People who were born without fingers, or have lost them, often keep a working wrist and part of the palm. Powered hands are heavy and dear, and children and active adults outgrow or break them. They need a light prosthetic hand, here a right one with four fingers and a thumb, that closes when the wearer bends the wrist down and opens when the wrist comes back. It has no battery.

It is for holding a bottle, a drinks can, a handle, a key or a card. It is worn daily at 0 to 40 °C and gets sweaty, so whatever holds the palm must come out for washing. A helper with hand tools must be able to replace worn parts.

The wearer's wrist is 57 mm wide, the remaining palm 66 mm and the forearm 60 mm. The wrist bends from 15° back to 45° down, with 8 N m at most. Every hand is scaled to its wearer.

| Target | Limit |
|---|---|
| Volume | 50 a year |
| Payload | 0.5 kg, round, 30 to 66 mm across |
| Thin objects | key or card held at 3 N m |
| Empty closing | at most 3 N m, within 55° of wrist travel |
| Strength | 8 N m, even with one finger blocked |
| Length, fingers relaxed | at most 320 mm |
| Width at the wrist | at most 95 mm |
| Width at the knuckles | 85 ± 5 mm, like the other hand |
| Mass | at most 350 g |
| Materials and bought parts | at most 60 euros, with no tooling for a single size |

The maker is a small prosthetics workshop with a lathe, a sewing machine, a vacuum former, a laser cutter, resin printers, filament printers set up for rigid plastics, and a small mill. Suppliers nearby mould, cast, machine and print nylon powder to order.

## Design

**1. Turning wrist travel into finger travel**

The wrist is the only motor. I run one cord from each fingertip through the hand and over the back of the wrist to an anchor on the forearm. The cords leave the hand 32 mm above the wrist axis. Bending by 46° lengthens a finger cord's free span from 50 to 74 mm, so it draws 24 mm. The index finger needs 2 × (9.8 tan 22.5° + 6 tan 40° + 6 tan 22.5°) = 23 mm to shut through 45, 80 and 45°. Its channel runs 9 and 5.2 mm below the joints, and the taut cord lies 0.8 mm under the channel's middle.

A balance bar would share the pull between fingers. But the cords stand 8 mm apart, and a bar that short cannot make up 23 mm when one finger stops early. I leave it out. A blocked finger then takes most of the effort. At 40° of the wrist, 8 N m less 2 N m for the wrist joint and the other cords acts on 28 mm, which is about 215 N; every cord and anchor is sized for 230 N.

The cord is 1 mm UHMWPE braid. At 62 N, 250 mm of it stretches 0.6 mm (EA 25 kN). Nylon, at about 2 kN, would give away 8 mm of the 24.

**2. Joints that open themselves**

Pins would need a return spring at each of 14 joints. An elastic hinge is bearing and spring in one. Finger webs are 2.2 mm thick and 10 mm wide, about 25 N mm/rad; knuckle webs are 2.3 mm, about 35.

To wrap an object, the knuckle should move first. Its cord runs 9.8 mm under the hinge in the index and middle fingers, against 6 mm further out: 9.8/35 = 0.28 rad per newton against 6/25 = 0.24. The slim little finger has only 7.8 mm, so its knuckle does not lead.

Hinges snap into the segments sideways. The knuckles sit in recesses with walls between them, so their hinges are pushed in from the front and lock behind 0.7 mm lips.

**3. A wrist joint that forgives the wearer's axis**

A metal pivot would carry the load, but its fixed axis never quite matches the wearer's. Two rubber webs give a little. Each is 8 mm thick, 10 mm wide and 17 mm free. At its 210 N rating it carries 210/80 = 2.6 MPa, and it slopes 17° toward the thrust. The price is effort: 2 × 26 MPa × 427 mm⁴ / 17 mm = 1.3 N m/rad, or 1.05 N m at 46°.

| | Needed to close | Available at 8 N m |
|---|---|---|
| Wrist | 5 cords × 10 N × 26 mm + 1.05 = 2.35 N m | 8 N m |
| Finger cord | 6 N at the stiffest joint, about 10 N with friction | about 60 N each, shared |
| Thumb cord | about 2 N a joint, before friction | about 32 N, an estimate |

**4. A thumb that arrives late**

With a taut cord, the thumb would use up its 30 and 40° in 14 mm, at 26° of the wrist, when the index finger is little more than half shut. I tie its cord 12 mm slack. It then starts at 23° and should land on the side of the index finger at about 42°, before the shut fingers stop the wrist. That is the key grasp. The thumb does not swing round the palm.

**5. Holding on to the limb**

The forearm cuff, or gauntlet, reaches 90 mm behind the wrist. One of 150 mm would more than halve the strap's pull, but make the hand 350 mm long. With the strap centred 57.5 mm behind the axis, 8 N m needs 139 N, 70 N a side; each bar is rated for 100 N.

The palm lies in a socket under the back of the hand, held up by a hook-and-loop glove. Glove and palm pad are centred 33.5 mm apart, and the pad, 14 mm in front of the axis, also bears the strap's 139 N. So 8 N m puts (8000 + 139 × 14)/33.5 = 297 N on the glove and 297 + 139 = 436 N on the pad. I rate the glove for 340 N, as the load may settle nearer the pad, which then bears 340 + 139 = 479 N. Screws through the socket's walls would have to come out for every wash. Instead the glove hangs from a rubber connector, whose two rails slide in the roof past a catch. Four dimples still mark where binding posts may be drilled for.

**6. Trimming five cords**

Each cord is tied to a 5.2 mm square slider, drawn back by a bought 2.5 × 25 mm tapping screw. The cord turns round a 3.6 mm bar across a 2 mm slot: 230 × 2/4 / 4.58 mm³ = 25 MPa, against about 45. Sliders draw in by 10 mm (index 6) and let out by 4.

**7. Making one size at a time**

At 50 a year, all scaled, moulds are out. Nylon powder would stand more heat, but is bought in and costs more; PLA is printed and replaced in-house. Cast hinges would need a mould for each size, so the cost aim sends me to polyurethane sheet, cut by laser. Its fumes are toxic and must be drawn off, and whether 10 to 15 mm cuts clean and square is to be tried; if not, the hinges are machined to order. One profile serves all eight finger hinges and another all four knuckles.

- **Hand body:** PLA, standing on its flat rear face, so that the cord channels run upward; four perimeters, 15% infill.
- **Finger and thumb segments:** PLA, upright.
- **Gauntlet:** solid PLA on its arms' lower edges, so that they bend along the layers.
- **Sliders:** solid PLA, lying flat, pulled along the layers.
- **Digit hinges:** Shore 82A sheet, cut and drilled.
- **Wrist hinges and glove connector:** Shore 95A sheet, cut.
- **Glove and strap:** hook-and-loop tape. **Pads:** self-adhesive foam.

**8. Assembly and service**

1. Clear the supports and channels.
2. Snap the digits together sideways, then push them into the body.
3. Put the connector's rails through the glove and slide them into the roof. Stick in the palm pad.
4. Fit sliders, screws and cuff pad to the gauntlet.
5. Line up gauntlet and body. Push in the wrist hinges from inside, with flexible glue.
6. Knot each cord in its tip, feed it back and tie it to its slider with the hand open.
7. Trim the fingers to shut together: middle 0.7, ring 1.3 and little 2.1 mm slacker than the index. Set the thumb 12 mm slack.
8. Fit the strap.

The glove comes out with the gauntlet in place. A thin blade parts the wrist hinges' glue; three of their four seats have a floor with a 3 mm hole to push a worn hinge out, and the fourth is open.

**9. Check against the brief**

| Target | Verdict |
|---|---|
| 50 a year, scaled | Tooling met: none is size-bound. The model is drawn for one wearer; how it scales while screws, cord and fits keep their size has to be worked out |
| Fit on the limb | Met: 61 mm clear at the wrist, 68.5 at the palm, 67 at the forearm |
| 0.5 kg, 30 to 66 mm | To be tested up to 60 mm; missed at 66 mm, where I expect a can to hold only when it lies well forward. The thumb must start lower and further out, so that a can fits between it and the palm; its place has to be worked out, and the key grasp and its cord's slack with it |
| Key or card at 3 N m | To be tested; I estimate 3 to 6 N of pinch |
| Empty closing | 46°, met; about 2.35 N m by calculation, friction to be tested |
| 8 N m, one finger blocked | Slider bar at 25 MPa, against about 45 at room temperature; not shown for 40 °C and repeated pulls, so it is to be tested, like all else in the load path |
| Length | Met: at most 92 to the screw heads + 106.5 + 94.5 = 293 mm, over the index finger |
| Wrist width | Met: 84 mm |
| Knuckle width | Met: about 85 mm |
| Mass | Met on the 300 g estimate; to be weighed |
| 0 to 40 °C | PLA softens near 60 °C, so no hot cars; its creep under load at 40 °C is to be tested; the rubber stiffens in the cold, so closing effort at 0 °C is to be tested |
| Washing, repair | Washing: met by the slide-out glove, missed by the glued palm pad; the larger one must come out too. Repair: wrist hinges push out, but how a worn digit hinge gets past its square lips has to be worked out |
| 60 euros | Not costed, so the parts list must be priced before release; served by in-house PLA, sheet-cut hinges and shared profiles |

I accept these weak spots:

- A grip lasts only while the wrist stays bent.
- The fingertips stay 10 to 15 mm off the palm, so thin things need the key grasp.
- The thumb's slack must be right within about a millimetre.
- Bending alone strains the wrist hinges by about 4 × 0.80/17 = 19% at each closing (the thrust takes a little off the stretched side), so they are wear parts.

One I don't accept: at full effort the palm pad presses hard on the back of the wrist, at up to 479 N on 52 × 22 mm, about 0.4 N/mm²; comfort is to be tested. That can bruise, so a larger pad, shaped to the wearer's wrist, must spread the load; its area has to be worked out, and the glove must make room for it and be rated anew, as a pad that grows toward it shortens the 33.5 mm between them.

The model that follows has neither the lower thumb nor the larger pad yet. I hold back its release for both: the pad for the wearer's skin, the thumb because a drinks can is in the brief.

design.py (build123d, millimetres) builds the pieces and their assembly, and ends with product, the parts list, where each made piece names the folder of its shop programs. Its other words: bodies: what moves as one, the first standing still; joins: how the copies of a body hold; joints: a tree, each at 0 in the pose drawn; after: joints that move first; holds_by: the pair that keeps a setting, or hand, or load; lifted: off the floor for this move; stops: copies that meet at the end of a range; couples: gears, screws, belts and cables; cables: drawn only; order: each copy with the way it comes from, and how far; show: about six seconds of the product at work; flexes: a piece that bends as the hinge; bends: pressed aside as the other moves; in_place: wound, tied or threaded where it sits; yearly: how many are made in a year; spec: the ratings, loads, sizes and flows of such a product; drives: what moves each axis; tools: tool points with their payload. Part 1 of 2:

FILE: design.py
"""Flexy-Hand 2: a wrist-driven right hand with elastic hinges, on the short gauntlet."""

import math
from collections import namedtuple
from functools import cache

from build123d import *


# The hand's own frame has its origin in the middle of the wrist: x toward the thumb, y toward the elbow, z out of the back.
REST = Pos(0, 0, 23.6) * Rot(0, -10.9, 0) * Rot(8.3, 0, 0)

# ---- Elastic hinges and their keyhole seats. The digits' are Shore 82A (E 18 MPa), the wrist's and the glove connector Shore 95A (E 26 MPa).
GAP = 1.6  # between two segments, on the back
BULB, SEAT, BULB_CORE = 5.5, 5.4, 2.4  # the hollow ends are squeezed into their seats
SEAT_LIP, SEAT_RAMP = 0.5, 1.2  # a bulb is pushed in sideways over this lip, whose square side then keeps it in
SPAN = 6  # from the pivot to the middle of a bulb
WEB, WEB_BLEND = 2.2, 1  # about 25 N mm a radian
THROAT, MOUTH = 2.6, 4  # the seat's slot flares, so that the web bends over its whole length, and its cheeks keep it from kinking
FINGER_HINGE_WIDTH, THUMB_HINGE_WIDTH = 10, 12
END_PLAY = 0.1  # at each end of a bulb
LEAD_IN = 0.4
KNUCKLE_WEB, KNUCKLE_NECK, KNUCKLE_NECK_FROM = 2.3, 4.7, 3.5  # about 35 N mm a radian
KNUCKLE_BULB, KNUCKLE_SEAT, KNUCKLE_CORE, KNUCKLE_SPAN = 6.3, 6.2, 3.6, 8.5
KNUCKLE_SHOULDER = 6  # from the pivot to the square shoulders that lock the head in the body
BARB = 0.7  # by which each lip overhangs a seat that a head is pushed into
# At the wearer's full 8 N m the cords and the strap press each wrist web with 140 N (hand open) to 160 N (fist), forward and down. The web slopes
# that way, so that it is squeezed more than sheared: 2 MPa on 8 x 10. Its back stretches 16% at a closing, and 21% in the hardest grip.
WRIST_GAP, WRIST_SLOPE = 2, 17  # the axis lies in the body's rear face, where the cords keep more of their arm
WRIST = Pos(0, -WRIST_GAP, 0) * Rot(WRIST_SLOPE, 0, 0)
WRIST_SPAN, WRIST_WEB, WRIST_HINGE_WIDTH, WRIST_ROOT = 11, 8, 10, 2  # 17 are free between the feet; wider than thick, it can't buckle sideways
WRIST_FOOT, WRIST_FOOT_THICK, GLUE_GAP = 13, 5, 0.1  # the feet are glued, with a flexible adhesive that a thin blade parts
WRIST_BITE, WRIST_BITE_AT = 0.3, 2.5  # a barb round each seat bites into its foot, this far from the mouth
WRIST_MOUTH, WRIST_BEVEL = 30, 40  # under a web each cheek falls away by the first angle, and each piece by the second, so that the jaws never meet
WRIST_HALF = 30.5  # the wearer's wrist has 61 between the hinges
PUSH_HOLE = 3  # in the floor of each blind seat, through which a worn hinge is pushed out
WRIST_THRUST, WRIST_THRUST_SLOPE = 210, 35  # N for which each web is rated, and degrees below the forearm's line

# ---- Cords: low-stretch braid (UHMWPE, EA about 25 kN)
CORD, CHANNEL, LOOP_HOLE, KNOT = 1, 3, 2, 2.4
CORD_PULL = 230  # N at most: the wearer's full 8 N m on one finger that meets an object alone; 70 when four share it. About 10 N close a finger
CORD_RIDE = 0.8  # a taut cord lies this far to the palm side of its channel's middle
EXIT_RADIUS, EXIT_DEPTH, EXIT_DROP = 5, 3.8, 0.3  # a cord leaves the body over a rounded trumpet, set low where it bears
FINGER_ARM, THUMB_ARM = 5.2, 10  # how far under its hinges a cord's channel runs
KNUCKLE_COVER = 3.5  # at a knuckle it runs this close to the pad, so that the knuckle leads and the finger wraps before it rolls up
# The fingers are trimmed to shut together, so that their cords share the pull: middle 0.7, ring 1.3 and little 2.1 slacker than the index
# Shut fingers stop the wrist, so the thumb lands first: its cord is tied 12 slack, and the rest of the stroke presses it on the index finger's side
THUMB_SAG = (12, 22, 15)
KNOT_ROOM, KNOT_ROOF = 5.4, 1.6  # where the passage forks in a tip, and the height of its sloping roof, which needs no support
FORK_AT, LOOP_AT, LOOP_RISE = 0.42, 0.78, 3.6  # shares of a fingertip's length, and the loop's height over the pad
THUMB_FORK, THUMB_LOOP = (9.4, 0, -8.5), (20.3, 3, -5)
LOOP_HALF, LOOP_FACING = 3, (1, 0, -1)  # half the distance of the two holes in a tip, and the way their groove faces

# ---- Fingers. In a joint's frame x runs toward the tip, z out of the back, and y is the axis.
# widths: the root's outer end, the middle segment's two ends, the tip. deep: from hinge to pad. recess, back: the knuckle's room in the body.
Finger = namedtuple("Finger", "knuckle splay roll lengths neck widths deep recess back")
FINGERS = {
    "Index": Finger((7.5, -106.5, 43), 8.5, 0, (41.5, 27.5, 25.5), 17, (18.5, 17.5, 17, 17.5), 12.5, 20, 3.5),
    "Middle": Finger((-12.5, -99.5, 44), 9, 1.5, (45, 28.5, 26.5), 16, (17.5, 18, 17.5, 18), 12.5, 18, 2.8),
    "Ring": Finger((-32, -92.5, 39), 12.5, 3, (41.5, 27.5, 25), 14.5, (17.5, 17.5, 16.5, 17.5), 12, 17, 2.4),
    "Little": Finger((-50, -78.5, 29), 16.5, 11, (35.5, 21, 25), 13, (14.5, 15, 14, 14.5), 10.5, 14.5, 1.6),
}
FINGER_LIFT = 9  # the relaxed fingers start this far above the forearm's line
FINGER_CURVE = (14, 14, 10)  # built into root, middle segment and tip
FINGER_BACK = 6.3  # from hinge to back
FINGER_RANGES = (45, 80, 45)  # the bevels on the palm side meet at these angles
ROOT_LEAN = 14  # of the root's outer face, above the hinge
ROUNDING = 0.42  # corner radius of a knuckle recess and of the root in it, as a share of their widths
FULLNESS = 0.92  # of a digit's section: 1 is nearly square
OVERRUN = 2  # a segment's skin runs this far past its pivots before its ends are cut
BACK_SWELL, PAD_SWELL = 0.3, 0.5  # the steps by which a finger swells and narrows along its length
ROOT_NECK_TO, ROOT_FULL_AT, TIP_NECK_TO = 0.25, 0.6, 0.25  # shares of a segment's length
TIP_BELLY = [(0.55, 0.5, -0.3, -0.2), (0.83, -0.5, -0.7, 1.5)]  # share of the length, and what is added to width, back and pad
TIP_NOSE = [(0.4, 0.55, 3, -5), (0, 0.11, -0.5, -2)]  # short of the end, share of the width, back, pad
RIM = 0.6  # radius round a segment's ends
NAIL_SHARE, NAIL_FROM = 0.66, 0.42  # a nail's width and its start, as shares of the tip; it runs out at the front
NAIL_DEPTH, NAIL_DOME, NAIL_FOLD = 0.6, 0.82, 20  # it is sunk and more strongly arched than the tip, between sloping folds
NAIL_EDGE, THUMB_NAIL_EDGE = 1, 5  # height of its front edge above the hinge

# ---- Thumb. Rows: x, width, back, pad.
THUMB_BASE = Pos(43.5, -76.5, 8) * Rot(0, 0, -90) * Rot(0, 15, 0) * Rot(-105, 0, 0)
THUMB_LENGTHS = (32, 26)
THUMB_RANGES = (30, 40)
THUMB_BEVELS = (26.5, 22, 18)  # the root's two ends, the tip
THUMB_ROOT_ROWS = [(-1, 21, 8.3, -11), (7, 21, 6.7, -14.5), (17, 20.5, 7, -15.5), (26, 20, 7.6, -14), (33, 19.5, 7, -10.5)]
THUMB_TIP_ROWS = [(-1, 19.5, 7, -11), (5, 19.5, 6.4, -12.8), (11, 20, 6.3, -13), (17.5, 20, 9, -10), (23.5, 16, 8.7, -4), (25.7, 9, 6, 0), (26, 2, 3.5, 2.3)]
THUMB_ROOM = [(-20, 30), (-20, 1), (2, -17), (11, -22), (40, -36), (40, 30)]  # cut from the body, seen along the thumb's axes
THUMB_SWING, THUMB_SWING_HALF = [(-20, 0), (-20, -9), (40, -42), (40, 0)], 11.5  # and under the web, where the root swings
THUMB_FACET = Plane((-GAP / 2, -9, 1), z_dir=(1, -0.35, -0.4))  # on the lobe, toward the web

# ---- Hand body. Rows: y, how much further forward the row lies for each mm of x, and its control points (x, z),
# from under the palm round the little finger's side, over the back and round the thumb's lobe.
# At the wrist the side walls run deep and square, to carry the hinges' seats
PALM_ROWS = [
    (-2, 0, [(-8, -15), (-33, -15.5), (-45, -14), (-41, 8), (-35, 27), (-21.5, 36.5), (-4.5, 37), (13, 34.5), (26.5, 30), (33, 20), (38, 10), (39.5, 1.5), (40.5, -8), (39, -18), (20, -18)]),
    (-13, 0.04, [(-9, -15), (-34, -15.5), (-46.5, -15), (-43, 11), (-37.5, 30), (-22.5, 39.5), (-4.5, 40.5), (13, 38), (26.5, 31.5), (32.5, 21.5), (36, 12), (39.5, 4.5), (40.5, -7), (40, -19), (20, -18.5)]),
    (-25, 0.08, [(-9, -13), (-35, -13.5), (-48, -12.5), (-46.5, 13), (-40, 33), (-24, 42), (-5, 44), (12.5, 42), (26.5, 34), (33, 23), (36, 14), (41, 8), (43, -3), (41, -15.5), (21, -15.5)]),
    (-37, 0.12, [(-6, -3), (-33, -4), (-51, -2.5), (-50.5, 15.5), (-43, 35), (-25.5, 44.5), (-6, 47.5), (12, 45.5), (27, 37), (34.5, 25.5), (37, 16.5), (44, 13), (48, 3), (42.5, -9), (22, -8.5)]),
    (-49, 0.17, [(-5, 4), (-30, 2), (-47.5, 3), (-53, 19), (-45.5, 36), (-27.5, 46.5), (-7, 50), (11.5, 48.5), (27, 40.5), (35.5, 28.5), (37.5, 19), (47.5, 18), (54, 6.5), (45.5, -6.5), (24.5, -4)]),
    (-60, 0.22, [(-7, 10), (-32, 6.5), (-50, 6), (-55.5, 20.5), (-48, 37), (-29.5, 47.5), (-8.5, 52), (10.5, 51), (26.5, 44), (36, 32.5), (38, 21), (49.5, 21.5), (57, 10), (47.5, -4.5), (27, -0.5)]),
    (-71, 0.28, [(-9, 15.5), (-34.5, 10), (-53, 8), (-58.5, 21.5), (-50, 37), (-31.5, 48.5), (-10.5, 54), (9, 53), (25, 46.5), (34.5, 36.5), (34, 24.5), (41.5, 20), (50.5, 10), (47, -0.5), (29, 8)]),
    (-82, 0.34, [(-12, 20), (-37, 13), (-56, 10), (-60.5, 22), (-52, 36.5), (-33.5, 48.5), (-12.5, 54.5), (7, 54), (22, 49), (30.5, 40.5), (29, 34), (27, 27), (23, 23), (16, 21.5), (5.5, 21)]),
    (-93, 0.4, [(-15.5, 23), (-40.5, 16), (-58.5, 12), (-63, 22), (-54, 35), (-35.5, 47.5), (-15.5, 54.5), (4.5, 54), (18.5, 50.5), (24, 43), (25, 36), (24, 30), (21, 26), (14, 24.5), (2, 24)]),
    (-105, 0.46, [(-19, 26), (-43.5, 19.5), (-61, 16), (-66, 22), (-56, 31), (-38.5, 44.5), (-17.5, 52.5), (1, 52.5), (13.5, 50.5), (19.5, 45.5), (21, 39), (20, 33), (18, 29.5), (10.5, 28), (-2, 27.5)]),
    (-115, 0.48, [(-21, 30), (-40.5, 24.5), (-50, 22), (-53, 24.5), (-48, 29.5), (-37, 37.5), (-19.5, 44.5), (-4, 46.5), (4, 46.5), (7.5, 44.5), (9.5, 41), (8.5, 38), (6, 34.5), (-0.5, 32.5), (-9, 32)]),
    (-117, 0.48, [(-21, 35), (-26, 33.5), (-31, 32.5), (-32, 33.5), (-31, 34.5), (-27, 36.5), (-22, 38), (-17, 39), (-14, 39.5), (-12.5, 39.5), (-12, 39), (-12.5, 38), (-14, 37), (-16, 36.5), (-18, 36)]),
]

# The socket is tilted back with the hand, and widens with the shell from 61 at the wrist to 77 at the glove
SOCKET = Rot(-12, 0, 0)
SOCKET_ROOF, SOCKET_OPEN, SOCKET_WIDEST = 25, -45, -8
# Rows: y, the little finger's side, the thumb's side, the middle and the width of the flat crown, its drop below the roof
SOCKET_ROWS = [
    *((y, -WRIST_HALF, WRIST_HALF, -2, 34, 0) for y in (20, 4, -7, -16)),
    (-23, -33.5, 31.5, -3, 36, 0),
    (-31, -47.5, 31.5, -6, 40, 0),
    (-47, -47.5, 30.5, -8, 39, 0),
    (-61, -48, 31, -8, 39, 0),
    (-71, -40, 25.5, -10, 38, 0),
    (-74, -34, 18, -9, 32, 0),
    (-81.5, -26, 12, -7, 22, 16),
    (-85, -18, 7, -4, 14, 29),
]
SOCKET_SHOULDER = (0.36, 6.5, 19)  # how far the shoulder lies in from the side, as a share of the way to the crown, its drop, and the side's
DIMPLE, DIMPLE_YS = 3, (-40, -54)  # where binding posts of 5 may be drilled for
DIMPLE_ZS = {-1: 3, 1: -2}  # on the little finger's side, and on the thumb's, where they lie under its cord's channel
# Each cord's way through the shell, between its digit and the rear face
CORD_WAYS = {
    "Little": [(-47.5, -56, 23), (-43, -40, 27.5), (-26, -19, 31.5), (-16, -WRIST_GAP, 32.3)],
    "Ring": [(-32.5, -68, 38.5), (-28.5, -45, 41), (-15.5, -20, 36.5), (-8, -WRIST_GAP, 33)],
    "Middle": [(-11, -72, 42), (-7.5, -45, 43.5), (-2.5, -20, 37), (0, -WRIST_GAP, 32.5)],
    "Index": [(12.5, -74, 39.5), (12.5, -48, 39.5), (9.5, -20, 34.5), (8, -WRIST_GAP, 31.5)],
    "Thumb": [(33, -50, 19.5), (28, -35, 25.5), (20.5, -17, 29.5), (16, -WRIST_GAP, 30)],
}

# ---- Gauntlet
GAUNTLET_END, ARCH_FRONT = 90, 62
ARCH_HALF, ARCH_TOP, ARCH_SPRING = 38.8, 35.5, 4  # outside: half an ellipse on upright walls
CUFF = (33.6, 31, 17.3, 26)  # inside: half width, top, the corners' chamfer and its blend radius
ARM_TOP, ARM_LOW, ARM_TAPER_FROM, ARM_NECK, ARM_BLEND, ARM_EDGE = 10.5, -12.5, 30, 7.5, 9, 1.3
ARM_FRONT, ARM_NECK_LOW = 8.5, -9.4  # the arm ends inside its boss, and runs into it without a notch underneath
BOSS_OUT, BOSS_EDGE = 42, 6
BOSS_ROWS = [(22, 35, 37.4, -7, 6), (17.5, 33.6, 38.4, -10.3, 9.5), (13.5, WRIST_HALF, 41.5, -11, 14), (9.5, WRIST_HALF, BOSS_OUT, -10.5, 15.5), (4.5, WRIST_HALF, BOSS_OUT, -9, 15.5), (0, WRIST_HALF, 41.2, -5, 12)]
# From its pose 15 degrees back, the wrist shuts the fingers in 46 degrees, with 2.3 N m. From there their taut cords are its stop: 8 N m squash its webs
# to 55 degrees, and to 3 more for each mm by which the tensioners are let out. The jaws under the hinges always stand 2 or more apart.
WRIST_RANGE = 60
HOUSING_TOP, HOUSING_HALF, HOUSING_EDGE = 40, 20.2, 1
HOUSING_FLANK = [(HOUSING_HALF, HOUSING_TOP), (23.3, 35.5), (25.5, 30), (28, 26.2), (31.5, 21.8)]  # it flows into the arch
SLOT_Z, SLOT_HEIGHT, SLOT_PLAY, SLOT_GABLE = -1, 3, 1, 0.8
BAR_OUT, BAR_EDGE = 37.8, 1.6  # the bar under each slot is set in, and rounded where the strap turns
SKIN_EDGE = 0.8  # rims that meet the wearer's skin are broken by this much

# ---- Tensioners
TENSIONER, TENSIONER_LENGTH, TENSIONER_PITCH, TENSIONER_Z, TENSIONER_FRONT = 5.2, 28, 8, 35.5, 48
TENSIONER_SET = {"Little": 0, "Ring": 0, "Middle": 0, "Index": 4, "Thumb": 0}  # how far each is drawn in
SLIDE_PLAY, BORE_END = 0.3, 86  # 10 are left to draw in; let out by 4, a tensioner still has 7 of thread
FORK_SLOT, FORK_DEPTH, FORK_NOSE = 2, 5.5, 2
FORK_BAR, FORK_BAR_AT = 3.6, 1.9  # the bar under the cord's turn bears one cord's full pull
SCREW, SCREW_PITCH, SCREW_LENGTH, SCREW_HEAD, SCREW_HEAD_HEIGHT = 2.5, 1.125, 25, 4.8, 2.1  # pan head 2.5 x 25, which forms its own thread
SCREW_HOLE = 2.9
PILOT, PILOT_DEPTH = 2, 21.5

# ---- Strap, glove and pads. Paths: corners (x, z) of the middle of the tape, each with its bend radius.
STRAP_WIDTH, STRAP_THICK, STRAP_Y = 38, 2, 55.5  # 1.5 inch hook-and-loop tape
STRAP_PULL = 100  # N on each bar, at the cords' full pull
STRAP_PATH = [(9, -23.5, 0), (-19, -23.5, 10), (-24.4, -13.6, 3), (-38.9, -13.6, 3), (-38.9, -1, 3), (-26, -1, 6), (-16.5, -21.4, 8),
              (14, -21.4, 8), (25, -1, 8), (42.5, -1, 4), (42.5, -13.8, 4), (22, -15, 6), (14.5, -25.6, 9), (-20.3, -25.6, 12.1), (-24.9, -17.2, 0)]
LAYER_GAP = 0.1
GLOVE_WIDTH, GLOVE_THICK = 50, 1.5  # cut from 2 inch hook-and-loop tape
GLOVE_AT = SOCKET * Pos(-7.7, -49.5, 0) * Rot(0, 0, -7)
GLOVE_ARCH = (35.8, SOCKET_ROOF - LAYER_GAP - GLOVE_THICK / 2, 16.5, 20)  # as CUFF; 68.5 clear for the palm
GLOVE_LOW, GLOVE_ROUND = -13, 10
# It is wide at the slits and under the palm, and waisted between the socket's walls: the width, and where its taper begins and ends
GLOVE_WAIST, GLOVE_CROWN, GLOVE_PALM = 25, (42, 10, 27), (GLOVE_WIDTH, 20, 29)
# Its ends lap across the whole palm and up both sides, on 38 cm2 that hold 265 N at 7 N/cm2. Heights of the inner end and the outer one
GLOVE_ENDS = (14, -2)
GLOVE_PULL = 340  # N on the glove, 170 a leg: the wearer's full 8 N m between glove and palm pad
# The glove hangs straight down from two T-shaped rails, which slide in channels in the socket's roof
CONNECTOR_LENGTH, CONNECTOR_WIDTH, CONNECTOR_THICK, CONNECTOR_EDGE = 15, 30, 3, 0.6
RAIL_X, RAIL_NECK, RAIL_HEAD, RAIL_HEAD_HEIGHT, RAIL_LIP = 8, 3, 7, 3, 2.5
RAIL_CATCH, RAIL_CATCH_LENGTH = 0.4, 2  # the neck is squeezed past this on each side
WINDOW_GABLE = 45  # of the front of the windows through which the rails go in, which so needs no support
SLIT, SLIT_SEAT = RAIL_NECK + 2 * LAYER_GAP, CONNECTOR_LENGTH + 2 * LAYER_GAP  # where a slit fits its rail's neck
SLIT_END, SLIT_LENGTH = 2, 21  # it runs on in narrower, round ends that the cut seals, so that a rail's head passes without stretching it
PAD_THICK, CUFF_PAD_WIDTH, CUFF_PAD_Y = 3, 22, 77
# The cords' pull presses the socket's rear rim onto the back of the wrist, so the palm pad lines it and stands 2 beyond it
PALM_PAD_THICK, PALM_PAD_WIDTH, PALM_PAD_Y = 5, 22, -16
PALM_PAD_PATH = [(23.5, 15, 0), (15, 22.5, 26), (-18, 22.5, 20), (-24.5, 16.5, 0)]

FROM_FLOOR = (Align.CENTER, Align.CENTER, Align.MIN)
BACKWARD = Rot(0, 0, 180)


# ---------------------------------------------------------------- Sculpted shapes


def faired(rows, steps=3):
    """Sections on the cubic B-spline that the rows control, from the first row to the last."""
    first, last = ([2 * a - b for a, b in zip(*pair)] for pair in ((rows[0], rows[1]), (rows[-1], rows[-2])))
    net = [first, *rows, last]
    shares = [((1 - t) ** 3, 3 * t**3 - 6 * t**2 + 4, 3 * (t + t**2 - t**3) + 1, t**3) for t in (k / steps for k in range(steps))]
    return [[sum(s * v for s, v in zip(share, column)) / 6 for column in zip(*net[i : i + 4])] for i in range(len(rows) - 1) for share in shares] + [rows[-1]]


def section(points):
    """The flat face inside a closed B-spline."""
    with BuildLine() as outline:
        BSpline(points, range(len(points) + 1), 3, periodic=True)
    return Face(outline.wire())


def sculpted(rows):
    """A smooth solid along -y through rows of (y, skew, control points)."""
    flat = [(y, skew, *(v for point in points for v in point)) for y, skew, points in rows]
    with BuildPart() as solid:
        loft([section([(x, y - skew * x, z) for x, z in zip(rest[::2], rest[1::2])]) for y, skew, *rest in faired(flat)])
    return solid.part


def digit_skin(rows):
    """A smooth solid along x through rows of (x, width, back, pad)."""
    side = 3 / (2 + FULLNESS)
    corner = side * FULLNESS
    oval = [(-corner, -corner), (0, -side), (corner, -corner), (side, 0), (corner, corner), (0, side), (-corner, corner), (-side, 0)]
    with BuildPart() as skin:
        loft([section([(x, u * width / 2, (back + pad) / 2 + v * (back - pad) / 2) for u, v in oval]) for x, width, back, pad in faired(rows)])
    return skin.part


def tan(degrees):
    return math.tan(math.radians(degrees))


def point(frame, *xyz):
    return (frame * Pos(*xyz)).position


def direction(frame, *xyz):
    return (point(frame, *xyz) - frame.position).normalized()


# ---------------------------------------------------------------- What every joint is cut with


def joint_room(bevel, lean=0, size=30):
    """All that lies behind a segment's end: a face above the hinge, and under it a bevel that points at the pivot."""
    face = GAP / 2
    with BuildPart() as room:
        with BuildSketch(Plane.XZ):
            Polygon((-size, size), (-size, -size), (size * tan(bevel), -size), (face, -face / tan(bevel)), (face, MOUTH / 2 - LEAD_IN), (face + size * tan(lean), size), align=None)
        extrude(amount=size, both=True)
    return room.part


def side_seat(width, through=20):
    """A hinge slides into this from +y, over a lip, as far as its blind end."""
    end, radius = width / 2 + END_PLAY, SEAT / 2
    with BuildPart() as seat:
        with BuildSketch(Plane.XZ.offset(end)):
            Polygon((-GAP, MOUTH / 2), (-GAP, 0), (SPAN, 0), (SPAN, THROAT / 2), (SPAN - SEAT / 3, THROAT / 2), (0, MOUTH / 2), align=None)
            mirror(about=Plane.XZ)
        extrude(amount=-end - through)
        with BuildSketch():
            flank = [(0, -end), (radius, -end), (radius, end), (radius - SEAT_LIP, end), (radius, end + SEAT_RAMP), (radius, through), (0, through)]
            Polygon(*((SPAN - r, y) for r, y in reversed(flank)), align=None)
        revolve(axis=Axis((SPAN, 0, 0), (0, 1, 0)))
    return seat.part


def locking_head(diameter, shoulder):
    """A round nose with square shoulders, behind the pivot."""
    with BuildSketch() as head:
        with Locations((-KNUCKLE_SPAN, 0)):
            Circle(diameter / 2)
            Rectangle(diameter, diameter, align=(Align.MIN, Align.CENTER), mode=Mode.SUBTRACT)
            Rectangle(KNUCKLE_SPAN - shoulder, diameter, align=(Align.MIN, Align.CENTER))
    return head.sketch


def push_seat(width):
    """Blind on both sides: the hinge's hollow head is squeezed in between the lips, and opens behind them."""
    throat, mouth = KNUCKLE_SEAT / 2 - BARB, (KNUCKLE_SEAT - BARB) / 2
    with BuildPart() as seat:
        with BuildSketch(Plane.XZ):
            Polygon((GAP, 0), (GAP, mouth), (0, mouth), (-KNUCKLE_NECK_FROM - LEAD_IN, throat), (-KNUCKLE_SPAN, throat), (-KNUCKLE_SPAN, 0), align=None)
            mirror(about=Plane.XZ)
            add(locking_head(KNUCKLE_SEAT, KNUCKLE_SHOULDER - END_PLAY))
        extrude(amount=width / 2 + END_PLAY, both=True)
    return seat.part


def wrist_outline(grow=0):
    """A wrist hinge's web and two feet, larger all round by the given amount."""
    with BuildSketch() as outline:
        with Locations((-WRIST_SPAN, 0), (WRIST_SPAN, 0)):
            SlotOverall(WRIST_FOOT, WRIST_FOOT_THICK, rotation=90)
        Rectangle(2 * WRIST_SPAN, WRIST_WEB)
        fillet([v for v in outline.vertices() if abs(v.X) < WRIST_SPAN - 1], WRIST_ROOT)
        if grow:
            offset(amount=grow)
    return outline.sketch


def wrist_seat(through=0):
    """The room of the thumb side's hinge, in body and gauntlet alike: it goes in from inside, over a barb, as far as a floor with a push-out hole."""
    mouth, barb, floor = WRIST_HALF - 2 * LEAD_IN, WRIST_HALF + WRIST_BITE_AT, WRIST_HALF + WRIST_HINGE_WIDTH + END_PLAY
    cheek, root = WRIST_WEB / 2 + GLUE_GAP, WRIST_SPAN - WRIST_FOOT_THICK / 2 - WRIST_ROOT
    nose = cheek * tan(WRIST_SLOPE) + WRIST_GAP / 2
    with BuildPart() as seat:
        for x, grow in ((mouth, GLUE_GAP + 3 * LEAD_IN), (WRIST_HALF + LEAD_IN, GLUE_GAP), (barb - SEAT_RAMP, GLUE_GAP), (barb, -WRIST_BITE)):
            with BuildSketch(Plane.YZ.offset(x)):
                add(wrist_outline(grow))
        loft(ruled=True)
        with BuildSketch(Plane.YZ.offset(barb)):
            add(wrist_outline(GLUE_GAP))
        extrude(amount=floor + through - barb)
        with BuildSketch(Plane.YZ.offset(mouth)):  # the web's slot runs right through; it opens toward the palm, and its upper cheeks end in chamfers
            Polygon((root, cheek - WRIST_ROOT), (root - WRIST_ROOT, cheek), (nose, cheek + 2 * LEAD_IN), (nose - WRIST_GAP, cheek), (-root, cheek),
                    (-root, -cheek), (0, -cheek - root * tan(WRIST_MOUTH)), (root, -cheek), align=None)
        extrude(amount=2 * WRIST_HINGE_WIDTH)
        with BuildSketch(Plane.YZ.offset(floor)):
            with Locations((-WRIST_SPAN, 0), (WRIST_SPAN, 0)):
                Circle(PUSH_HOLE / 2)
        extrude(amount=WRIST_HINGE_WIDTH)
    return seat.part.moved(WRIST)


def wrist_bevel(size=50):
    """The wedge under the hinges into which the hand swings."""
    with BuildPart() as bevel:
        with BuildSketch(Plane.YZ):
            Polygon((0, 0), (-size * tan(WRIST_BEVEL), -size), (size * tan(WRIST_BEVEL), -size), align=None)
        extrude(amount=size, both=True)
    return bevel.part.moved(WRIST)


def bore(start, end, diameter, past=0):
    """A straight passage, which runs on past both points."""
    along = (end - start).normalized()
    with BuildPart() as passage:
        with BuildSketch(Plane(start - along * past, z_dir=along)):
            Circle(diameter / 2)
        extrude(amount=(end - start).length + 2 * past)
    return passage.part


# ---------------------------------------------------------------- Digits, each segment about its inner pivot


def chord(k):
    """From a segment's inner joint to its own centre line."""
    return Rot(0, FINGER_CURVE[k] / 2, 0)


def reach(finger, k):
    """From a segment's inner joint to its outer one."""
    return chord(k) * Pos(finger.lengths[k], 0, 0) * chord(k)


def pivots(digit):
    """The frames of a digit's joints, from the hand outward."""
    if digit == "Thumb":
        return [THUMB_BASE, THUMB_BASE * Pos(THUMB_LENGTHS[0], 0, 0)]
    finger = FINGERS[digit]
    knuckle = Pos(finger.knuckle) * Rot(0, 0, -90 - finger.splay) * Rot(0, -FINGER_LIFT, 0) * Rot(finger.roll, 0, 0)
    return [knuckle, knuckle * reach(finger, 0), knuckle * reach(finger, 0) * reach(finger, 1)]


def cord_arms(digit):
    """How far under each of a digit's joints its channel runs."""
    return [THUMB_ARM] * 2 if digit == "Thumb" else [FINGERS[digit].deep - KNUCKLE_COVER, FINGER_ARM, FINGER_ARM]


def rims(segment):
    """The edges in which a segment's skin meets its ends."""
    skin = segment.faces().filter_by(GeomType.BSPLINE).edges()
    return [edge for edge in segment.faces().filter_by(GeomType.PLANE).edges() if edge in skin]


def channel_mouths(outer, bevels, arms):
    """Where a segment's channel opens in its two bevels."""
    return Vector(arms[0] * tan(bevels[0]), 0, -arms[0]), point(outer, -arms[1] * tan(bevels[1]), 0, -arms[1])


def link(skin, outer, bevels, hinge_width, arms, lean=0):
    """A segment with a hinge at each end and the cord's channel between them."""
    with BuildPart() as segment:
        add(skin)
        add(joint_room(bevels[0]), mode=Mode.SUBTRACT)
        add(joint_room(bevels[1], lean).moved(outer * BACKWARD), mode=Mode.SUBTRACT)
        fillet(rims(segment), RIM)
        add(side_seat(hinge_width), mode=Mode.SUBTRACT)
        add(side_seat(hinge_width).moved(outer * BACKWARD), mode=Mode.SUBTRACT)
        add(bore(*channel_mouths(outer, bevels, arms), CHANNEL, past=CHANNEL), mode=Mode.SUBTRACT)
    return segment.part


def cord_loop(digit):
    """In a tip: where the cord's passage forks, and the middle of the groove in the pad that joins its two holes."""
    if digit == "Thumb":
        return Vector(THUMB_FORK), Vector(THUMB_LOOP)
    length, deep = FINGERS[digit].lengths[2], FINGERS[digit].deep
    return Vector(FORK_AT * length, 0, -FINGER_ARM - CORD / 2), point(chord(2), LOOP_AT * length, 0, LOOP_RISE - deep)


def tip(skin, nail, bevel, hinge_width, arm, digit):
    """A last segment: one hinge, a sunk nail, and a passage that forks for the cord's loop."""
    fork, groove = cord_loop(digit)
    starts = [fork + Vector(0, side * LOOP_HALF / 2, 0) for side in (-1, 1)]
    holes = [groove + Vector(0, side * LOOP_HALF, 0) for side in (-1, 1)]
    with BuildPart() as segment:
        add(skin)
        add(joint_room(bevel), mode=Mode.SUBTRACT)
        fillet([edge for edge in rims(segment) if edge.center().X < fork.X], RIM)
        add(nail, mode=Mode.SUBTRACT)
        add(side_seat(hinge_width), mode=Mode.SUBTRACT)
        add(bore(Vector(0, 0, -arm), fork, CHANNEL), mode=Mode.SUBTRACT)
        with BuildSketch(Plane(fork, x_dir=fork - Vector(0, 0, -arm), z_dir=(0, 1, 0))):  # the knot's room
            Polygon((-KNOT_ROOM / 2, 0), (KNOT_ROOF, 0), (KNOT_ROOF, CHANNEL / 2), (0, KNOT_ROOM / 2), (-LEAD_IN, KNOT_ROOM / 2), (-KNOT_ROOM / 2, CORD), align=None)
        revolve(axis=Axis(fork, fork - Vector(0, 0, -arm)), mode=Mode.SUBTRACT)
        for start, hole in zip(starts, holes):
            add(bore(start, hole, LOOP_HOLE), mode=Mode.SUBTRACT)
        with BuildSketch(Plane(groove, x_dir=(0, 1, 0), z_dir=LOOP_FACING).offset(-CORD)):  # the loop lies sunk in the pad
            SlotCenterToCenter(2 * LOOP_HALF, CHANNEL)
        extrude(amount=2 * CHANNEL, mode=Mode.SUBTRACT)
    return segment.part


def nail_recess(rows, edge):
    """What is taken off a tip's back to leave the nail."""
    length, width = rows[-1][0], NAIL_SHARE * max(row[1] for row in rows)
    start, end = NAIL_FROM * length, length + width
    with BuildPart() as recess:
        with BuildSketch(Plane.XY.offset(edge)):
            with Locations(((start + end) / 2, 0)):
                RectangleRounded(end - start, width, ROUNDING * width)
        extrude(amount=width, taper=-NAIL_FOLD)
        add(digit_skin([(x, NAIL_DOME * across, back - NAIL_DEPTH, pad) for x, across, back, pad in rows]), mode=Mode.SUBTRACT)
    return recess.part


def finger_root(name):
    finger = FINGERS[name]
    length, width, pad = finger.lengths[0], finger.widths[0], -finger.deep
    rows = [
        (-OVERRUN, finger.neck, FINGER_BACK, pad + PAD_SWELL),
        (ROOT_NECK_TO * length, finger.neck, FINGER_BACK + BACK_SWELL, pad - PAD_SWELL),
        (ROOT_FULL_AT * length, width, FINGER_BACK + BACK_SWELL, pad - 2 * PAD_SWELL),
        (length + OVERRUN, width, FINGER_BACK, pad),
    ]
    across = finger.neck + OVERRUN
    with BuildPart() as skin:
        add(digit_skin(rows).moved(chord(0)))
        with BuildSketch():  # the corners that lie in the recess are rounded
            Rectangle(2 * ROUNDING * across, 2 * across)
            with Locations((GAP / 4 + across, 0)):
                RectangleRounded(2 * across, across, ROUNDING * across, mode=Mode.SUBTRACT)
        extrude(amount=across, both=True, mode=Mode.SUBTRACT)
    return link(skin.part, reach(finger, 0), (FINGER_RANGES[0] / 2, FINGER_RANGES[1] / 2), FINGER_HINGE_WIDTH, cord_arms(name)[:2], ROOT_LEAN)


def finger_middle(name):
    finger = FINGERS[name]
    length, (inner, outer), pad = finger.lengths[1], finger.widths[1:3], -finger.deep
    rows = [
        (-OVERRUN, inner, FINGER_BACK, pad),
        (length / 2, (inner + outer) / 2 + PAD_SWELL, FINGER_BACK, pad),
        (length + OVERRUN, outer, FINGER_BACK - BACK_SWELL, pad + 2 * PAD_SWELL),
    ]
    return link(digit_skin(rows).moved(chord(1)), reach(finger, 1), (FINGER_RANGES[1] / 2, FINGER_RANGES[2] / 2), FINGER_HINGE_WIDTH, cord_arms(name)[1:])


def finger_tip(name):
    finger = FINGERS[name]
    length, (inner, width), back, pad = finger.lengths[2], finger.widths[2:], FINGER_BACK - BACK_SWELL, 2 * PAD_SWELL - finger.deep
    rows = [
        (-OVERRUN, inner, back, pad),
        (TIP_NECK_TO * length, inner, back, pad),
        *((share * length, width + wider, back + higher, pad + thinner) for share, wider, higher, thinner in TIP_BELLY),
        *((length - short, share * width, top, bottom) for short, share, top, bottom in TIP_NOSE),
    ]
    return tip(digit_skin(rows).moved(chord(2)), nail_recess(rows, NAIL_EDGE).moved(chord(2)), FINGER_RANGES[2] / 2, FINGER_HINGE_WIDTH, FINGER_ARM, name)


def make_index_root():
    return finger_root("Index")


def make_index_middle():
    return finger_middle("Index")


def make_index_tip():
    return finger_tip("Index")


def make_middle_root():
    return finger_root("Middle")


def make_middle_middle():
    return finger_middle("Middle")


def make_middle_tip():
    return finger_tip("Middle")


def make_ring_root():
    return finger_root("Ring")


def make_ring_middle():
    return finger_middle("Ring")


def make_ring_tip():
    return finger_tip("Ring")


def make_little_root():
    return finger_root("Little")


def make_little_middle():
    return finger_middle("Little")


def make_little_tip():
    return finger_tip("Little")


def make_thumb_root():
    return link(digit_skin(THUMB_ROOT_ROWS), Pos(THUMB_LENGTHS[0], 0, 0), THUMB_BEVELS[:2], THUMB_HINGE_WIDTH, cord_arms("Thumb"))


def make_thumb_tip():
    return tip(digit_skin(THUMB_TIP_ROWS), nail_recess(THUMB_TIP_ROWS, THUMB_NAIL_EDGE), THUMB_BEVELS[2], THUMB_HINGE_WIDTH, THUMB_ARM, "Thumb")


# ---------------------------------------------------------------- Hinges, along x with their axis on z


def dog_bone(width):
    ends = [(-SPAN, 0), (SPAN, 0)]
    with BuildPart() as hinge:
        with BuildSketch() as outline:
            with Locations(*ends):
                Circle(BULB / 2)
            Rectangle(2 * SPAN, WEB)
            fillet([v for v in outline.vertices() if abs(v.Y) > WEB / 4], WEB_BLEND)
        extrude(amount=width / 2, both=True)
        with Locations(*ends):
            Hole(BULB_CORE / 2)
    return hinge.part


def base_hinge(width, web):
    """A digit's first hinge: its stiff neck fills the slot in the body, and its hollow head locks behind the lips."""
    with BuildPart() as hinge:
        with BuildSketch() as outline:
            Polygon((SPAN, 0), (SPAN, web / 2), (-GAP, web / 2), (-KNUCKLE_NECK_FROM, KNUCKLE_NECK / 2), (-KNUCKLE_SPAN, KNUCKLE_NECK / 2), (-KNUCKLE_SPAN, 0), align=None)
            mirror(about=Plane.XZ)
            with Locations((SPAN, 0)):
                Circle(BULB / 2)
            add(locking_head(KNUCKLE_BULB, KNUCKLE_SHOULDER))
            fillet([v for v in outline.vertices() if web / 4 < abs(v.Y) < KNUCKLE_NECK / 3], WEB_BLEND)
        extrude(amount=width / 2, both=True)
        with Locations((SPAN, 0)):
            Hole(BULB_CORE / 2)
        with Locations((-KNUCKLE_SPAN, 0)):
            Hole(KNUCKLE_CORE / 2)
    return hinge.part


def make_finger_hinge():
    return dog_bone(FINGER_HINGE_WIDTH)


def make_thumb_hinge():
    return dog_bone(THUMB_HINGE_WIDTH)


def make_knuckle_hinge():
    return base_hinge(FINGER_HINGE_WIDTH, KNUCKLE_WEB)


def make_thumb_base_hinge():
    return base_hinge(THUMB_HINGE_WIDTH, WEB)


def make_wrist_hinge():
    with BuildPart() as hinge:
        with BuildSketch():
            add(wrist_outline())
        extrude(amount=WRIST_HINGE_WIDTH / 2, both=True)
    return hinge.part


# ---------------------------------------------------------------- Hand body


@cache
def socket():
    """The hollow for the wearer's palm, open below and to the wrist."""
    share, shoulder, flank = SOCKET_SHOULDER
    rows = []
    for y, left, right, middle, crown, drop in SOCKET_ROWS:
        roof = SOCKET_ROOF - drop
        sides = [[(x, SOCKET_OPEN), (x, SOCKET_WIDEST - drop), (x, roof - flank), (x + share * (middle + way * crown / 2 - x), roof - shoulder), (middle + way * crown / 2, roof), (middle + way * crown / 6, roof)]
                 for x, way in ((right, 1), (left, -1))]
        rows.append((y, 0, sides[0] + sides[1][::-1]))
    return sculpted(rows).moved(SOCKET)


def socket_flare():
    """A bevel round the socket's mouth at the wrist."""
    mouth = (socket() & Face(Plane.XZ.offset(WRIST_GAP))).face()
    step = 2 * SKIN_EDGE
    with BuildPart() as flare:
        loft([Pos(0, side * step - SKIN_EDGE, 0) * mouth.scale(1 + side * step / WRIST_HALF, about=(0, -WRIST_GAP, 0)) for side in (-1, 1)])
    return flare.part


def rail_slide():
    """How far the connector slides back from its windows."""
    return CONNECTOR_LENGTH + RAIL_CATCH_LENGTH + SLIDE_PLAY


def glove_ways():
    """Two T-shaped channels in the roof. Each is blind toward the wrist, where a hanging load draws the glove, and has a catch and a window in front."""
    end, neck, head = CONNECTOR_LENGTH / 2 + END_PLAY, RAIL_NECK / 2 + SLIDE_PLAY, RAIL_HEAD / 2 + SLIDE_PLAY
    window, front = -end - RAIL_CATCH_LENGTH, -end - rail_slide() - SLIDE_PLAY
    low, lips = SOCKET_ROOF - CONNECTOR_THICK, SOCKET_ROOF + RAIL_LIP
    top = lips + RAIL_HEAD_HEIGHT + SLIDE_PLAY
    edge = [(neck, end), (neck, -end), (RAIL_NECK / 2 - RAIL_CATCH, -end - RAIL_CATCH), (neck + LEAD_IN, window)]
    with BuildPart() as hollow:
        with BuildSketch(Plane.XY.offset(low)):
            with Locations((RAIL_X, 0)):
                Polygon(*reversed(edge), *((-x, y) for x, y in edge), align=None)
        extrude(amount=lips - low)
        with BuildSketch(Plane.XY.offset(top)):
            with Locations((RAIL_X, end)):
                Rectangle(2 * head, end - window, align=(Align.CENTER, Align.MAX))
        extrude(amount=lips - top)
        with BuildSketch(Plane.XY.offset(top)):
            with Locations((RAIL_X, 0)):
                Polygon((head, window), (-head, window), (-head, front), (0, front - head * tan(WINDOW_GABLE)), (head, front), align=None)
        extrude(amount=SOCKET_ROOF / 2 - top)
        mirror(about=Plane.YZ)
    return hollow.part.moved(GLOVE_AT)


def dimples():
    across = [(side, Axis(point(SOCKET, 0, y, z), (1, 0, 0))) for y in DIMPLE_YS for side, z in DIMPLE_ZS.items()]
    with BuildPart() as marks:
        with Locations([spot - outward * LEAD_IN for side, line in across for spot, outward in socket().find_intersection_points(line) if side * spot.X > 0]):
            Sphere(DIMPLE / 2)
    return marks.part


def knuckle_recess(finger, size=30):
    """The room in which a root swings, with the bevel that stops it and the seat of its hinge."""
    with BuildPart() as recess:
        with BuildSketch():
            with Locations((size / 2 - finger.back, 0)):
                RectangleRounded(size, finger.recess, ROUNDING * finger.recess)
        extrude(amount=size, both=True)
        with BuildSketch(Plane.XZ):
            Polygon((0, 0), (-size * tan(FINGER_RANGES[0] / 2), -size), (size, -size), (size, 0), align=None)
        extrude(amount=finger.recess / 2, both=True)
        add(push_seat(FINGER_HINGE_WIDTH))
    return recess.part


def thumb_room(size=40):
    """What is cut away in front of the lobe, with the seat of the thumb's base hinge."""
    with BuildPart() as lobe:
        with Locations((-GAP / 2, 0, 0)):
            Box(size, 3 * size, 3 * size, align=(Align.MAX, Align.CENTER, Align.CENTER))
        split(bisect_by=THUMB_FACET, keep=Keep.BOTTOM)
    with BuildPart() as room:
        with BuildSketch(Plane.XZ):
            Polygon(*THUMB_ROOM, align=None)
        extrude(amount=size, both=True)
        with BuildSketch(Plane.XZ.offset(THUMB_SWING_HALF)):
            Polygon(*THUMB_SWING, align=None)
        extrude(amount=-size)
        add(lobe.part, mode=Mode.SUBTRACT)
        add(push_seat(THUMB_HINGE_WIDTH))
    return room.part


@cache
def cord_way(digit):
    """The middle of a cord's channel in the body: under the hinge's seat, up into the shell and out at the rear face."""
    pivot, arm = pivots(digit)[0], cord_arms(digit)[0]
    under_seat = [point(pivot, 0, 0, -arm), point(pivot, -KNUCKLE_SPAN, 0, -max(arm - 1, KNUCKLE_SEAT))]
    rear = Vector(CORD_WAYS[digit][-1])
    with BuildLine() as way:
        Spline(*under_seat, *CORD_WAYS[digit], rear + Vector(0, 2 * WRIST_GAP, 0))
    return way.edge()


def cord_channel(digit):
    way = cord_way(digit)
    with BuildPart() as channel:
        with BuildSketch(Plane(way @ 0, z_dir=way % 0)):
            Circle(CHANNEL / 2)
        sweep(path=way)
    return channel.part


def cord_exit(digit):
    """The trumpet in the rear face."""
    rear = Vector(CORD_WAYS[digit][-1])
    centre, outward = rear - Vector(0, 0, EXIT_DROP), cord_way(digit).tangent_at(rear)
    throat = CHANNEL / 2 - 2 * EXIT_DROP
    rim = throat + EXIT_RADIUS - math.sqrt(EXIT_RADIUS**2 - EXIT_DEPTH**2)
    with BuildPart() as trumpet:
        with BuildSketch(Plane(centre, x_dir=outward, z_dir=outward.cross(Vector(0, 0, -1)))):
            with BuildLine():
                RadiusArc((0, rim), (-EXIT_DEPTH, throat), EXIT_RADIUS)
                Polyline((-EXIT_DEPTH, throat), (-EXIT_DEPTH, 0), (WRIST_GAP, 0), (WRIST_GAP, rim + LEAD_IN), (0, rim))
            make_face()
        revolve(axis=Axis(centre, outward))
    return trumpet.part


def make_hand_body():
    with BuildPart() as body:
        add(sculpted(PALM_ROWS))
        add(glove_ways(), mode=Mode.SUBTRACT)
        add(socket(), mode=Mode.SUBTRACT)
        *_, inside, outside = body.faces().filter_by(GeomType.BSPLINE).sort_by(SortBy.AREA)
        fillet([edge for edge in inside.edges() if edge in outside.edges()], SKIN_EDGE)
        add(socket_flare(), mode=Mode.SUBTRACT)
        add(dimples(), mode=Mode.SUBTRACT)
        for name, finger in FINGERS.items():
            add(knuckle_recess(finger).moved(pivots(name)[0]), mode=Mode.SUBTRACT)
        add(thumb_room().moved(THUMB_BASE), mode=Mode.SUBTRACT)
        add(wrist_bevel(), mode=Mode.SUBTRACT)
        # a side wall closes the seat on the little finger's side; on the thumb's it is open, over a deeper jaw
        add([wrist_seat().mirror(Plane.YZ), wrist_seat(through=WRIST_HINGE_WIDTH)], mode=Mode.SUBTRACT)
        for digit in CORD_WAYS:
            add(cord_channel(digit), mode=Mode.SUBTRACT)
            add(cord_exit(digit), mode=Mode.SUBTRACT)
    return body.part


# ---------------------------------------------------------------- Gauntlet and tensioners


def arch(half, top, corner, radius, low, inset=0):
    """An arch's path from its left foot to its right one, inset from the given sizes."""
    half, top, corner, radius = half - inset, top - inset, corner - inset * (2 - math.sqrt(2)), radius - inset
    right = [(half - corner, top, radius), (half, top - corner, radius), (half, low, 0)]
    return [(-x, z, r) for x, z, r in reversed(right)] + right


def path_line(path):
    with BuildLine() as line:
        FilletPolyline([(x, z) for x, z, _ in path], radius=[r for _, _, r in path[1:-1]])
    return line.wire()


def tensioner_x(digit):
    return (list(TENSIONER_SET).index(digit) - 2) * TENSIONER_PITCH


def cuff_opening(inset=0):
    inside = arch(*CUFF, low=3 * ARM_LOW, inset=inset)
    with BuildSketch() as opening:
        with BuildLine():
            add(path_line(inside))
            Line(inside[0][:2], inside[-1][:2])
        make_face()
    return opening.sketch


def cuff():
    """The arch and its two arms, with rounded rims."""
    above = 2 * ARCH_TOP
    with BuildPart() as shell:
        with BuildSketch(Plane.XZ):
            with Locations((0, ARCH_SPRING)):
                Ellipse(ARCH_HALF, ARCH_TOP - ARCH_SPRING)
                Rectangle(2 * ARCH_HALF, ARCH_SPRING - 2 * ARM_LOW, align=(Align.CENTER, Align.MAX))
            add(cuff_opening(), mode=Mode.SUBTRACT)
        extrude(amount=-GAUNTLET_END)
        with BuildSketch(Plane.YZ):
            Polygon((ARM_FRONT, ARM_NECK), (ARM_FRONT, ARM_NECK_LOW), (ARM_TAPER_FROM, ARM_LOW), (GAUNTLET_END, ARM_LOW), (GAUNTLET_END, above), (ARCH_FRONT, above), (ARCH_FRONT, ARM_TOP), align=None)
            fillet([v for v in vertices() if ARM_FRONT + 1 < v.X < GAUNTLET_END - 1 and v.Y < ARCH_TOP], ARM_BLEND)
        extrude(amount=BOSS_OUT, both=True, mode=Mode.INTERSECT)
        # each rim is one smooth run of edges, from the arm's front end
        fillet([e for e in shell.edges() if abs(e.bounding_box().min.Y - ARM_FRONT) < 0.01 and e.bounding_box().size.Y > 1 and abs(e.center().Z) > ARM_NECK], ARM_EDGE)
    return shell.part


def housing():
    with BuildPart() as block:
        with BuildSketch(Plane.XZ.offset(-ARCH_FRONT)):
            with BuildLine():
                for side in (-1, 1):
                    Spline([(side * x, z) for x, z in HOUSING_FLANK])
                for x, z in (HOUSING_FLANK[0], HOUSING_FLANK[-1]):
                    Line((-x, z), (x, z))
            make_face()
            add(cuff_opening(inset=-1.5 * ARM_EDGE), mode=Mode.SUBTRACT)
        extrude(amount=ARCH_FRONT - GAUNTLET_END)
        fillet(block.faces().sort_by(Axis.Z)[-1].edges().sort_by(Axis.Y)[0], HOUSING_EDGE)
    return block.part


def wrist_boss():
    """The end of the right arm."""
    rows = []
    for y, inner, outer, low, top in BOSS_ROWS:
        edge = min(BOSS_EDGE, (top - low) / 4)
        heights = (low, low + edge, (low + top) / 2, top - edge, top)
        rows.append((y, 0, [*((outer, z) for z in heights), *((inner, z) for z in reversed(heights))]))
    return sculpted(rows)

def make_gauntlet():
    slot_length, bar_top = STRAP_WIDTH + 2 * SLOT_PLAY, SLOT_Z - SLOT_HEIGHT / 2
    with BuildPart() as gauntlet:
        add([cuff(), housing()])
        add([wrist_boss(), wrist_boss().mirror(Plane.YZ)])
        add(wrist_bevel(), mode=Mode.SUBTRACT)
        add([wrist_seat(), wrist_seat().mirror(Plane.YZ)], mode=Mode.SUBTRACT)
        # strap slots, and the bars under them
        with BuildSketch(Plane.YZ):
            with Locations((STRAP_Y, SLOT_Z)):
                RectangleRounded(slot_length, SLOT_HEIGHT, SLOT_PLAY)
                Polygon((-STRAP_WIDTH / 2, SLOT_HEIGHT / 2), (0, 0), (STRAP_WIDTH / 2, SLOT_HEIGHT / 2), (0, SLOT_HEIGHT / 2 + SLOT_GABLE), align=None)
        extrude(amount=BOSS_OUT, both=True, mode=Mode.SUBTRACT)
        with BuildSketch(Plane.XZ.offset(-STRAP_Y)):
            with Locations((0, SLOT_Z)):
                Rectangle(2 * BOSS_OUT, -2 * ARM_LOW, align=(Align.CENTER, Align.MAX))
            with Locations([(side * (CUFF[0] + BAR_OUT) / 2, (ARM_LOW + bar_top) / 2) for side in (-1, 1)]):
                RectangleRounded(BAR_OUT - CUFF[0], bar_top - ARM_LOW, BAR_EDGE, mode=Mode.SUBTRACT)
        extrude(amount=(STRAP_WIDTH + SLOT_PLAY) / 2, both=True, mode=Mode.SUBTRACT)
        # the rear rim flares
        with BuildSketch(Plane.XZ.offset(SKIN_EDGE - GAUNTLET_END)):
            add(cuff_opening())
        extrude(amount=-SKIN_EDGE, taper=-45, mode=Mode.SUBTRACT)
        # five square bores with lead-ins from the front, and their screws' holes from the rear
        row = [(tensioner_x(digit), TENSIONER_Z) for digit in TENSIONER_SET]
        with BuildSketch(Plane.XZ.offset(-BORE_END)) as bores:
            with Locations(*row):
                Rectangle(TENSIONER + 2 * SLIDE_PLAY, TENSIONER + 2 * SLIDE_PLAY)
        extrude(amount=BORE_END - ARCH_FRONT, mode=Mode.SUBTRACT)
        extrude(bores.sketch.moved(Pos(0, ARCH_FRONT + LEAD_IN - BORE_END, 0)), amount=2 * LEAD_IN, taper=-45, mode=Mode.SUBTRACT)
        with BuildSketch(Plane.XZ.offset(-GAUNTLET_END)):  # teardrops, which print without support
            with Locations(*row):
                Circle(SCREW_HOLE / 2)
                Rectangle(SCREW_HOLE / 2, SCREW_HOLE / 2, rotation=45, align=(Align.MIN, Align.MIN))
        extrude(amount=GAUNTLET_END - BORE_END, mode=Mode.SUBTRACT)
    return gauntlet.part


def make_tensioner():
    """A square slider along y: a fork with a bar for the cord in front, the screw's pilot hole behind."""
    with BuildPart() as slider:
        Box(TENSIONER, TENSIONER_LENGTH, TENSIONER, align=(Align.CENTER, Align.MIN, Align.CENTER))
        chamfer(slider.faces().sort_by(Axis.Y)[-1].edges(), LEAD_IN)
        fillet(slider.edges().filter_by(Axis.X).group_by(Axis.Y)[0], FORK_NOSE)
        with BuildSketch():
            SlotOverall(2 * FORK_DEPTH, FORK_SLOT, rotation=90)
        extrude(amount=TENSIONER, both=True, mode=Mode.SUBTRACT)
        with Locations((0, FORK_BAR_AT, 0)):
            Cylinder(FORK_BAR / 2, TENSIONER, rotation=(0, 90, 0))
        with Locations(Pos(0, TENSIONER_LENGTH, 0) * Rot(-90, 0, 0)):
            CounterSinkHole(PILOT / 2, SCREW_HOLE / 2, PILOT_DEPTH, 90)
    return slider.part


def make_screw():
    with BuildPart() as screw:
        Cylinder(SCREW_HEAD / 2, SCREW_HEAD_HEIGHT, align=FROM_FLOOR)
        fillet(screw.edges().group_by(Axis.Z)[-1], SCREW_HEAD_HEIGHT / 2)
        Cylinder(SCREW / 2, SCREW_LENGTH, align=(Align.CENTER, Align.CENTER, Align.MAX))
        chamfer(screw.edges().group_by(Axis.Z)[0], 0.8 * SCREW, 0.4 * SCREW, reference=screw.faces().filter_by(GeomType.CYLINDER).sort_by(Axis.Z)[0])
        with BuildSketch(Plane.XY.offset(SCREW_HEAD_HEIGHT)):
            for angle in (0, 90):
                Rectangle(SCREW, SCREW / 4, rotation=angle)
        extrude(amount=-SCREW / 2, mode=Mode.SUBTRACT)
    return screw.part


# ---------------------------------------------------------------- Soft goods, each along y about its middle


def tape(path, thickness, width):
    with BuildPart() as strip:
        with BuildSketch(Plane.XZ):
            trace(path_line(path), thickness)
        extrude(amount=width / 2, both=True)
    return strip.part


def glove_path():
    """From the inner end on the thumb's side under the palm, over the back, and under the palm again to the outer end."""
    half, layer, (inner_end, outer_end) = GLOVE_ARCH[0], GLOVE_THICK + LAYER_GAP, GLOVE_ENDS
    over, under = GLOVE_LOW, GLOVE_LOW - layer
    *_, (x, z, radius), _ = arch(*GLOVE_ARCH, low=over, inset=layer)
    inner = [(x + z - inner_end, inner_end, 0), (x, z, radius), (x, over, GLOVE_ROUND - layer), (-half, over, GLOVE_ROUND)]
    outer = [(half, under, GLOVE_ROUND), (-half - layer, under, GLOVE_ROUND + layer), (-half - layer, outer_end, 0)]
    return [*inner, *arch(*GLOVE_ARCH, low=over)[1:-1], *outer]


def cuff_pad_path():
    """It lines the crown, as far as the middle of the shoulders."""
    _, shoulder, crown, *_ = arch(*CUFF, low=ARM_LOW, inset=PAD_THICK / 2)
    x, z = (shoulder[0] + crown[0]) / 2 - 1, (shoulder[1] + crown[1]) / 2 - 1
    return [(x, z, 0), crown, (-crown[0], *crown[1:]), (-x, z, 0)]


def make_forearm_strap():
    """Sewn round the left bar; the free end turns round the right bar and is pressed on underneath."""
    return tape(STRAP_PATH, STRAP_THICK, STRAP_WIDTH)


def glove_slit():
    shoulder = (SLIT - SLIT_END) / 2
    with BuildSketch() as slit:
        Rectangle(SLIT, SLIT_SEAT + 2 * shoulder)
        chamfer(slit.vertices(), shoulder)
        SlotOverall(SLIT_LENGTH, SLIT_END, rotation=90)
    return slit.sketch


def make_palm_glove():
    with BuildPart() as glove:
        add(tape(glove_path(), GLOVE_THICK, GLOVE_WIDTH))
        for (width, full_to, waist_from), way in ((GLOVE_CROWN, 1), (GLOVE_PALM, -1)):
            edge = [(full_to, width / 2), (waist_from, GLOVE_WAIST / 2), (GLOVE_WIDTH, GLOVE_WAIST / 2)]
            with BuildSketch():
                Polygon(*((-x, y) for x, y in reversed(edge)), *edge, (GLOVE_WIDTH, GLOVE_WIDTH), (-GLOVE_WIDTH, GLOVE_WIDTH), align=None)
                mirror(about=Plane.XZ)
            extrude(amount=way * GLOVE_WIDTH, mode=Mode.SUBTRACT)
        with BuildSketch(Plane.XY.offset(SOCKET_ROOF)):
            with Locations((-RAIL_X, 0), (RAIL_X, 0)):
                add(glove_slit())
        extrude(amount=-2 * GLOVE_THICK, mode=Mode.SUBTRACT)
    return glove.part


def make_glove_connector():
    """A soft plate inside the glove, whose two rails pass up through the slits. It lies with its rails along z."""
    plate, lips = SOCKET_ROOF - GLOVE_THICK - 2 * LAYER_GAP, SOCKET_ROOF + RAIL_LIP
    with BuildPart() as connector:
        with BuildSketch() as outline:
            with Locations((0, plate)):
                Rectangle(CONNECTOR_WIDTH, CONNECTOR_THICK, align=(Align.CENTER, Align.MAX))
            with Locations((-RAIL_X, lips), (RAIL_X, lips)):
                Rectangle(RAIL_NECK, lips - plate, align=(Align.CENTER, Align.MAX))
                Rectangle(RAIL_HEAD, RAIL_HEAD_HEIGHT, align=(Align.CENTER, Align.MIN))
            fillet(outline.vertices(), CONNECTOR_EDGE)
        extrude(amount=CONNECTOR_LENGTH / 2, both=True)
    return connector.part


def make_palm_pad():
    return tape(PALM_PAD_PATH, PALM_PAD_THICK, PALM_PAD_WIDTH)


def make_cuff_pad():
    return tape(cuff_pad_path(), PAD_THICK, CUFF_PAD_WIDTH)


def make_cord_knot():
    """A cord's end: a turn round the tensioner's bar, and three half hitches."""
    turn = (FORK_BAR + CORD) / 2
    with BuildPart() as knot:
        Torus(turn, CORD / 2, rotation=(0, 90, 0))
        with Locations([(0, -turn - KNOT / 2 - 0.2 - k * KNOT / 2, 0) for k in range(3)]):
            Sphere(KNOT / 2)
    return knot.part


# ---------------------------------------------------------------- Places, joints and cords

DIGITS = [*FINGERS, "Thumb"]
DigitJoint = namedtuple("DigitJoint", "name frame carrier segment hinge bend")
UPRIGHT = Rot(90, 0, 0)  # a hinge's axis onto its joint's
WRIST_HINGE_X = WRIST_HALF + WRIST_HINGE_WIDTH / 2
GLOVE = REST * GLOVE_AT


def at(digit, k):
    return REST * pivots(digit)[k]


def tensioner_at(digit):
    return REST * Pos(tensioner_x(digit), TENSIONER_FRONT + TENSIONER_SET[digit], TENSIONER_Z)


def stroke(digit):
    """How much further a tensioner can be drawn in."""
    return BORE_END - TENSIONER_FRONT - TENSIONER_SET[digit] - TENSIONER_LENGTH


def screw_at(digit):
    return REST * Pos(tensioner_x(digit), GAUNTLET_END, TENSIONER_Z) * Rot(-90, 0, 0)


def chain(digit):
    """A digit's joints, from the hand outward."""
    n = DIGITS.index(digit)
    if digit == "Thumb":
        names, parts, hinges, bends = ("base", "end joint"), ("root", "tip"), ("Thumb base hinge-1", "Thumb hinge-1"), THUMB_RANGES
    else:
        names, parts, bends = ("knuckle", "middle joint", "end joint"), ("root", "middle", "tip"), FINGER_RANGES
        hinges = (f"Knuckle hinge-{n + 1}", f"Finger hinge-{2 * n + 1}", f"Finger hinge-{2 * n + 2}")
    segments = [f"{digit} {part}" for part in parts]
    carriers = ["Hand body", *segments]
    return [DigitJoint(f"{digit.lower()} {name}", at(digit, k), carriers[k], segments[k], hinges[k], bends[k]) for k, name in enumerate(names)]
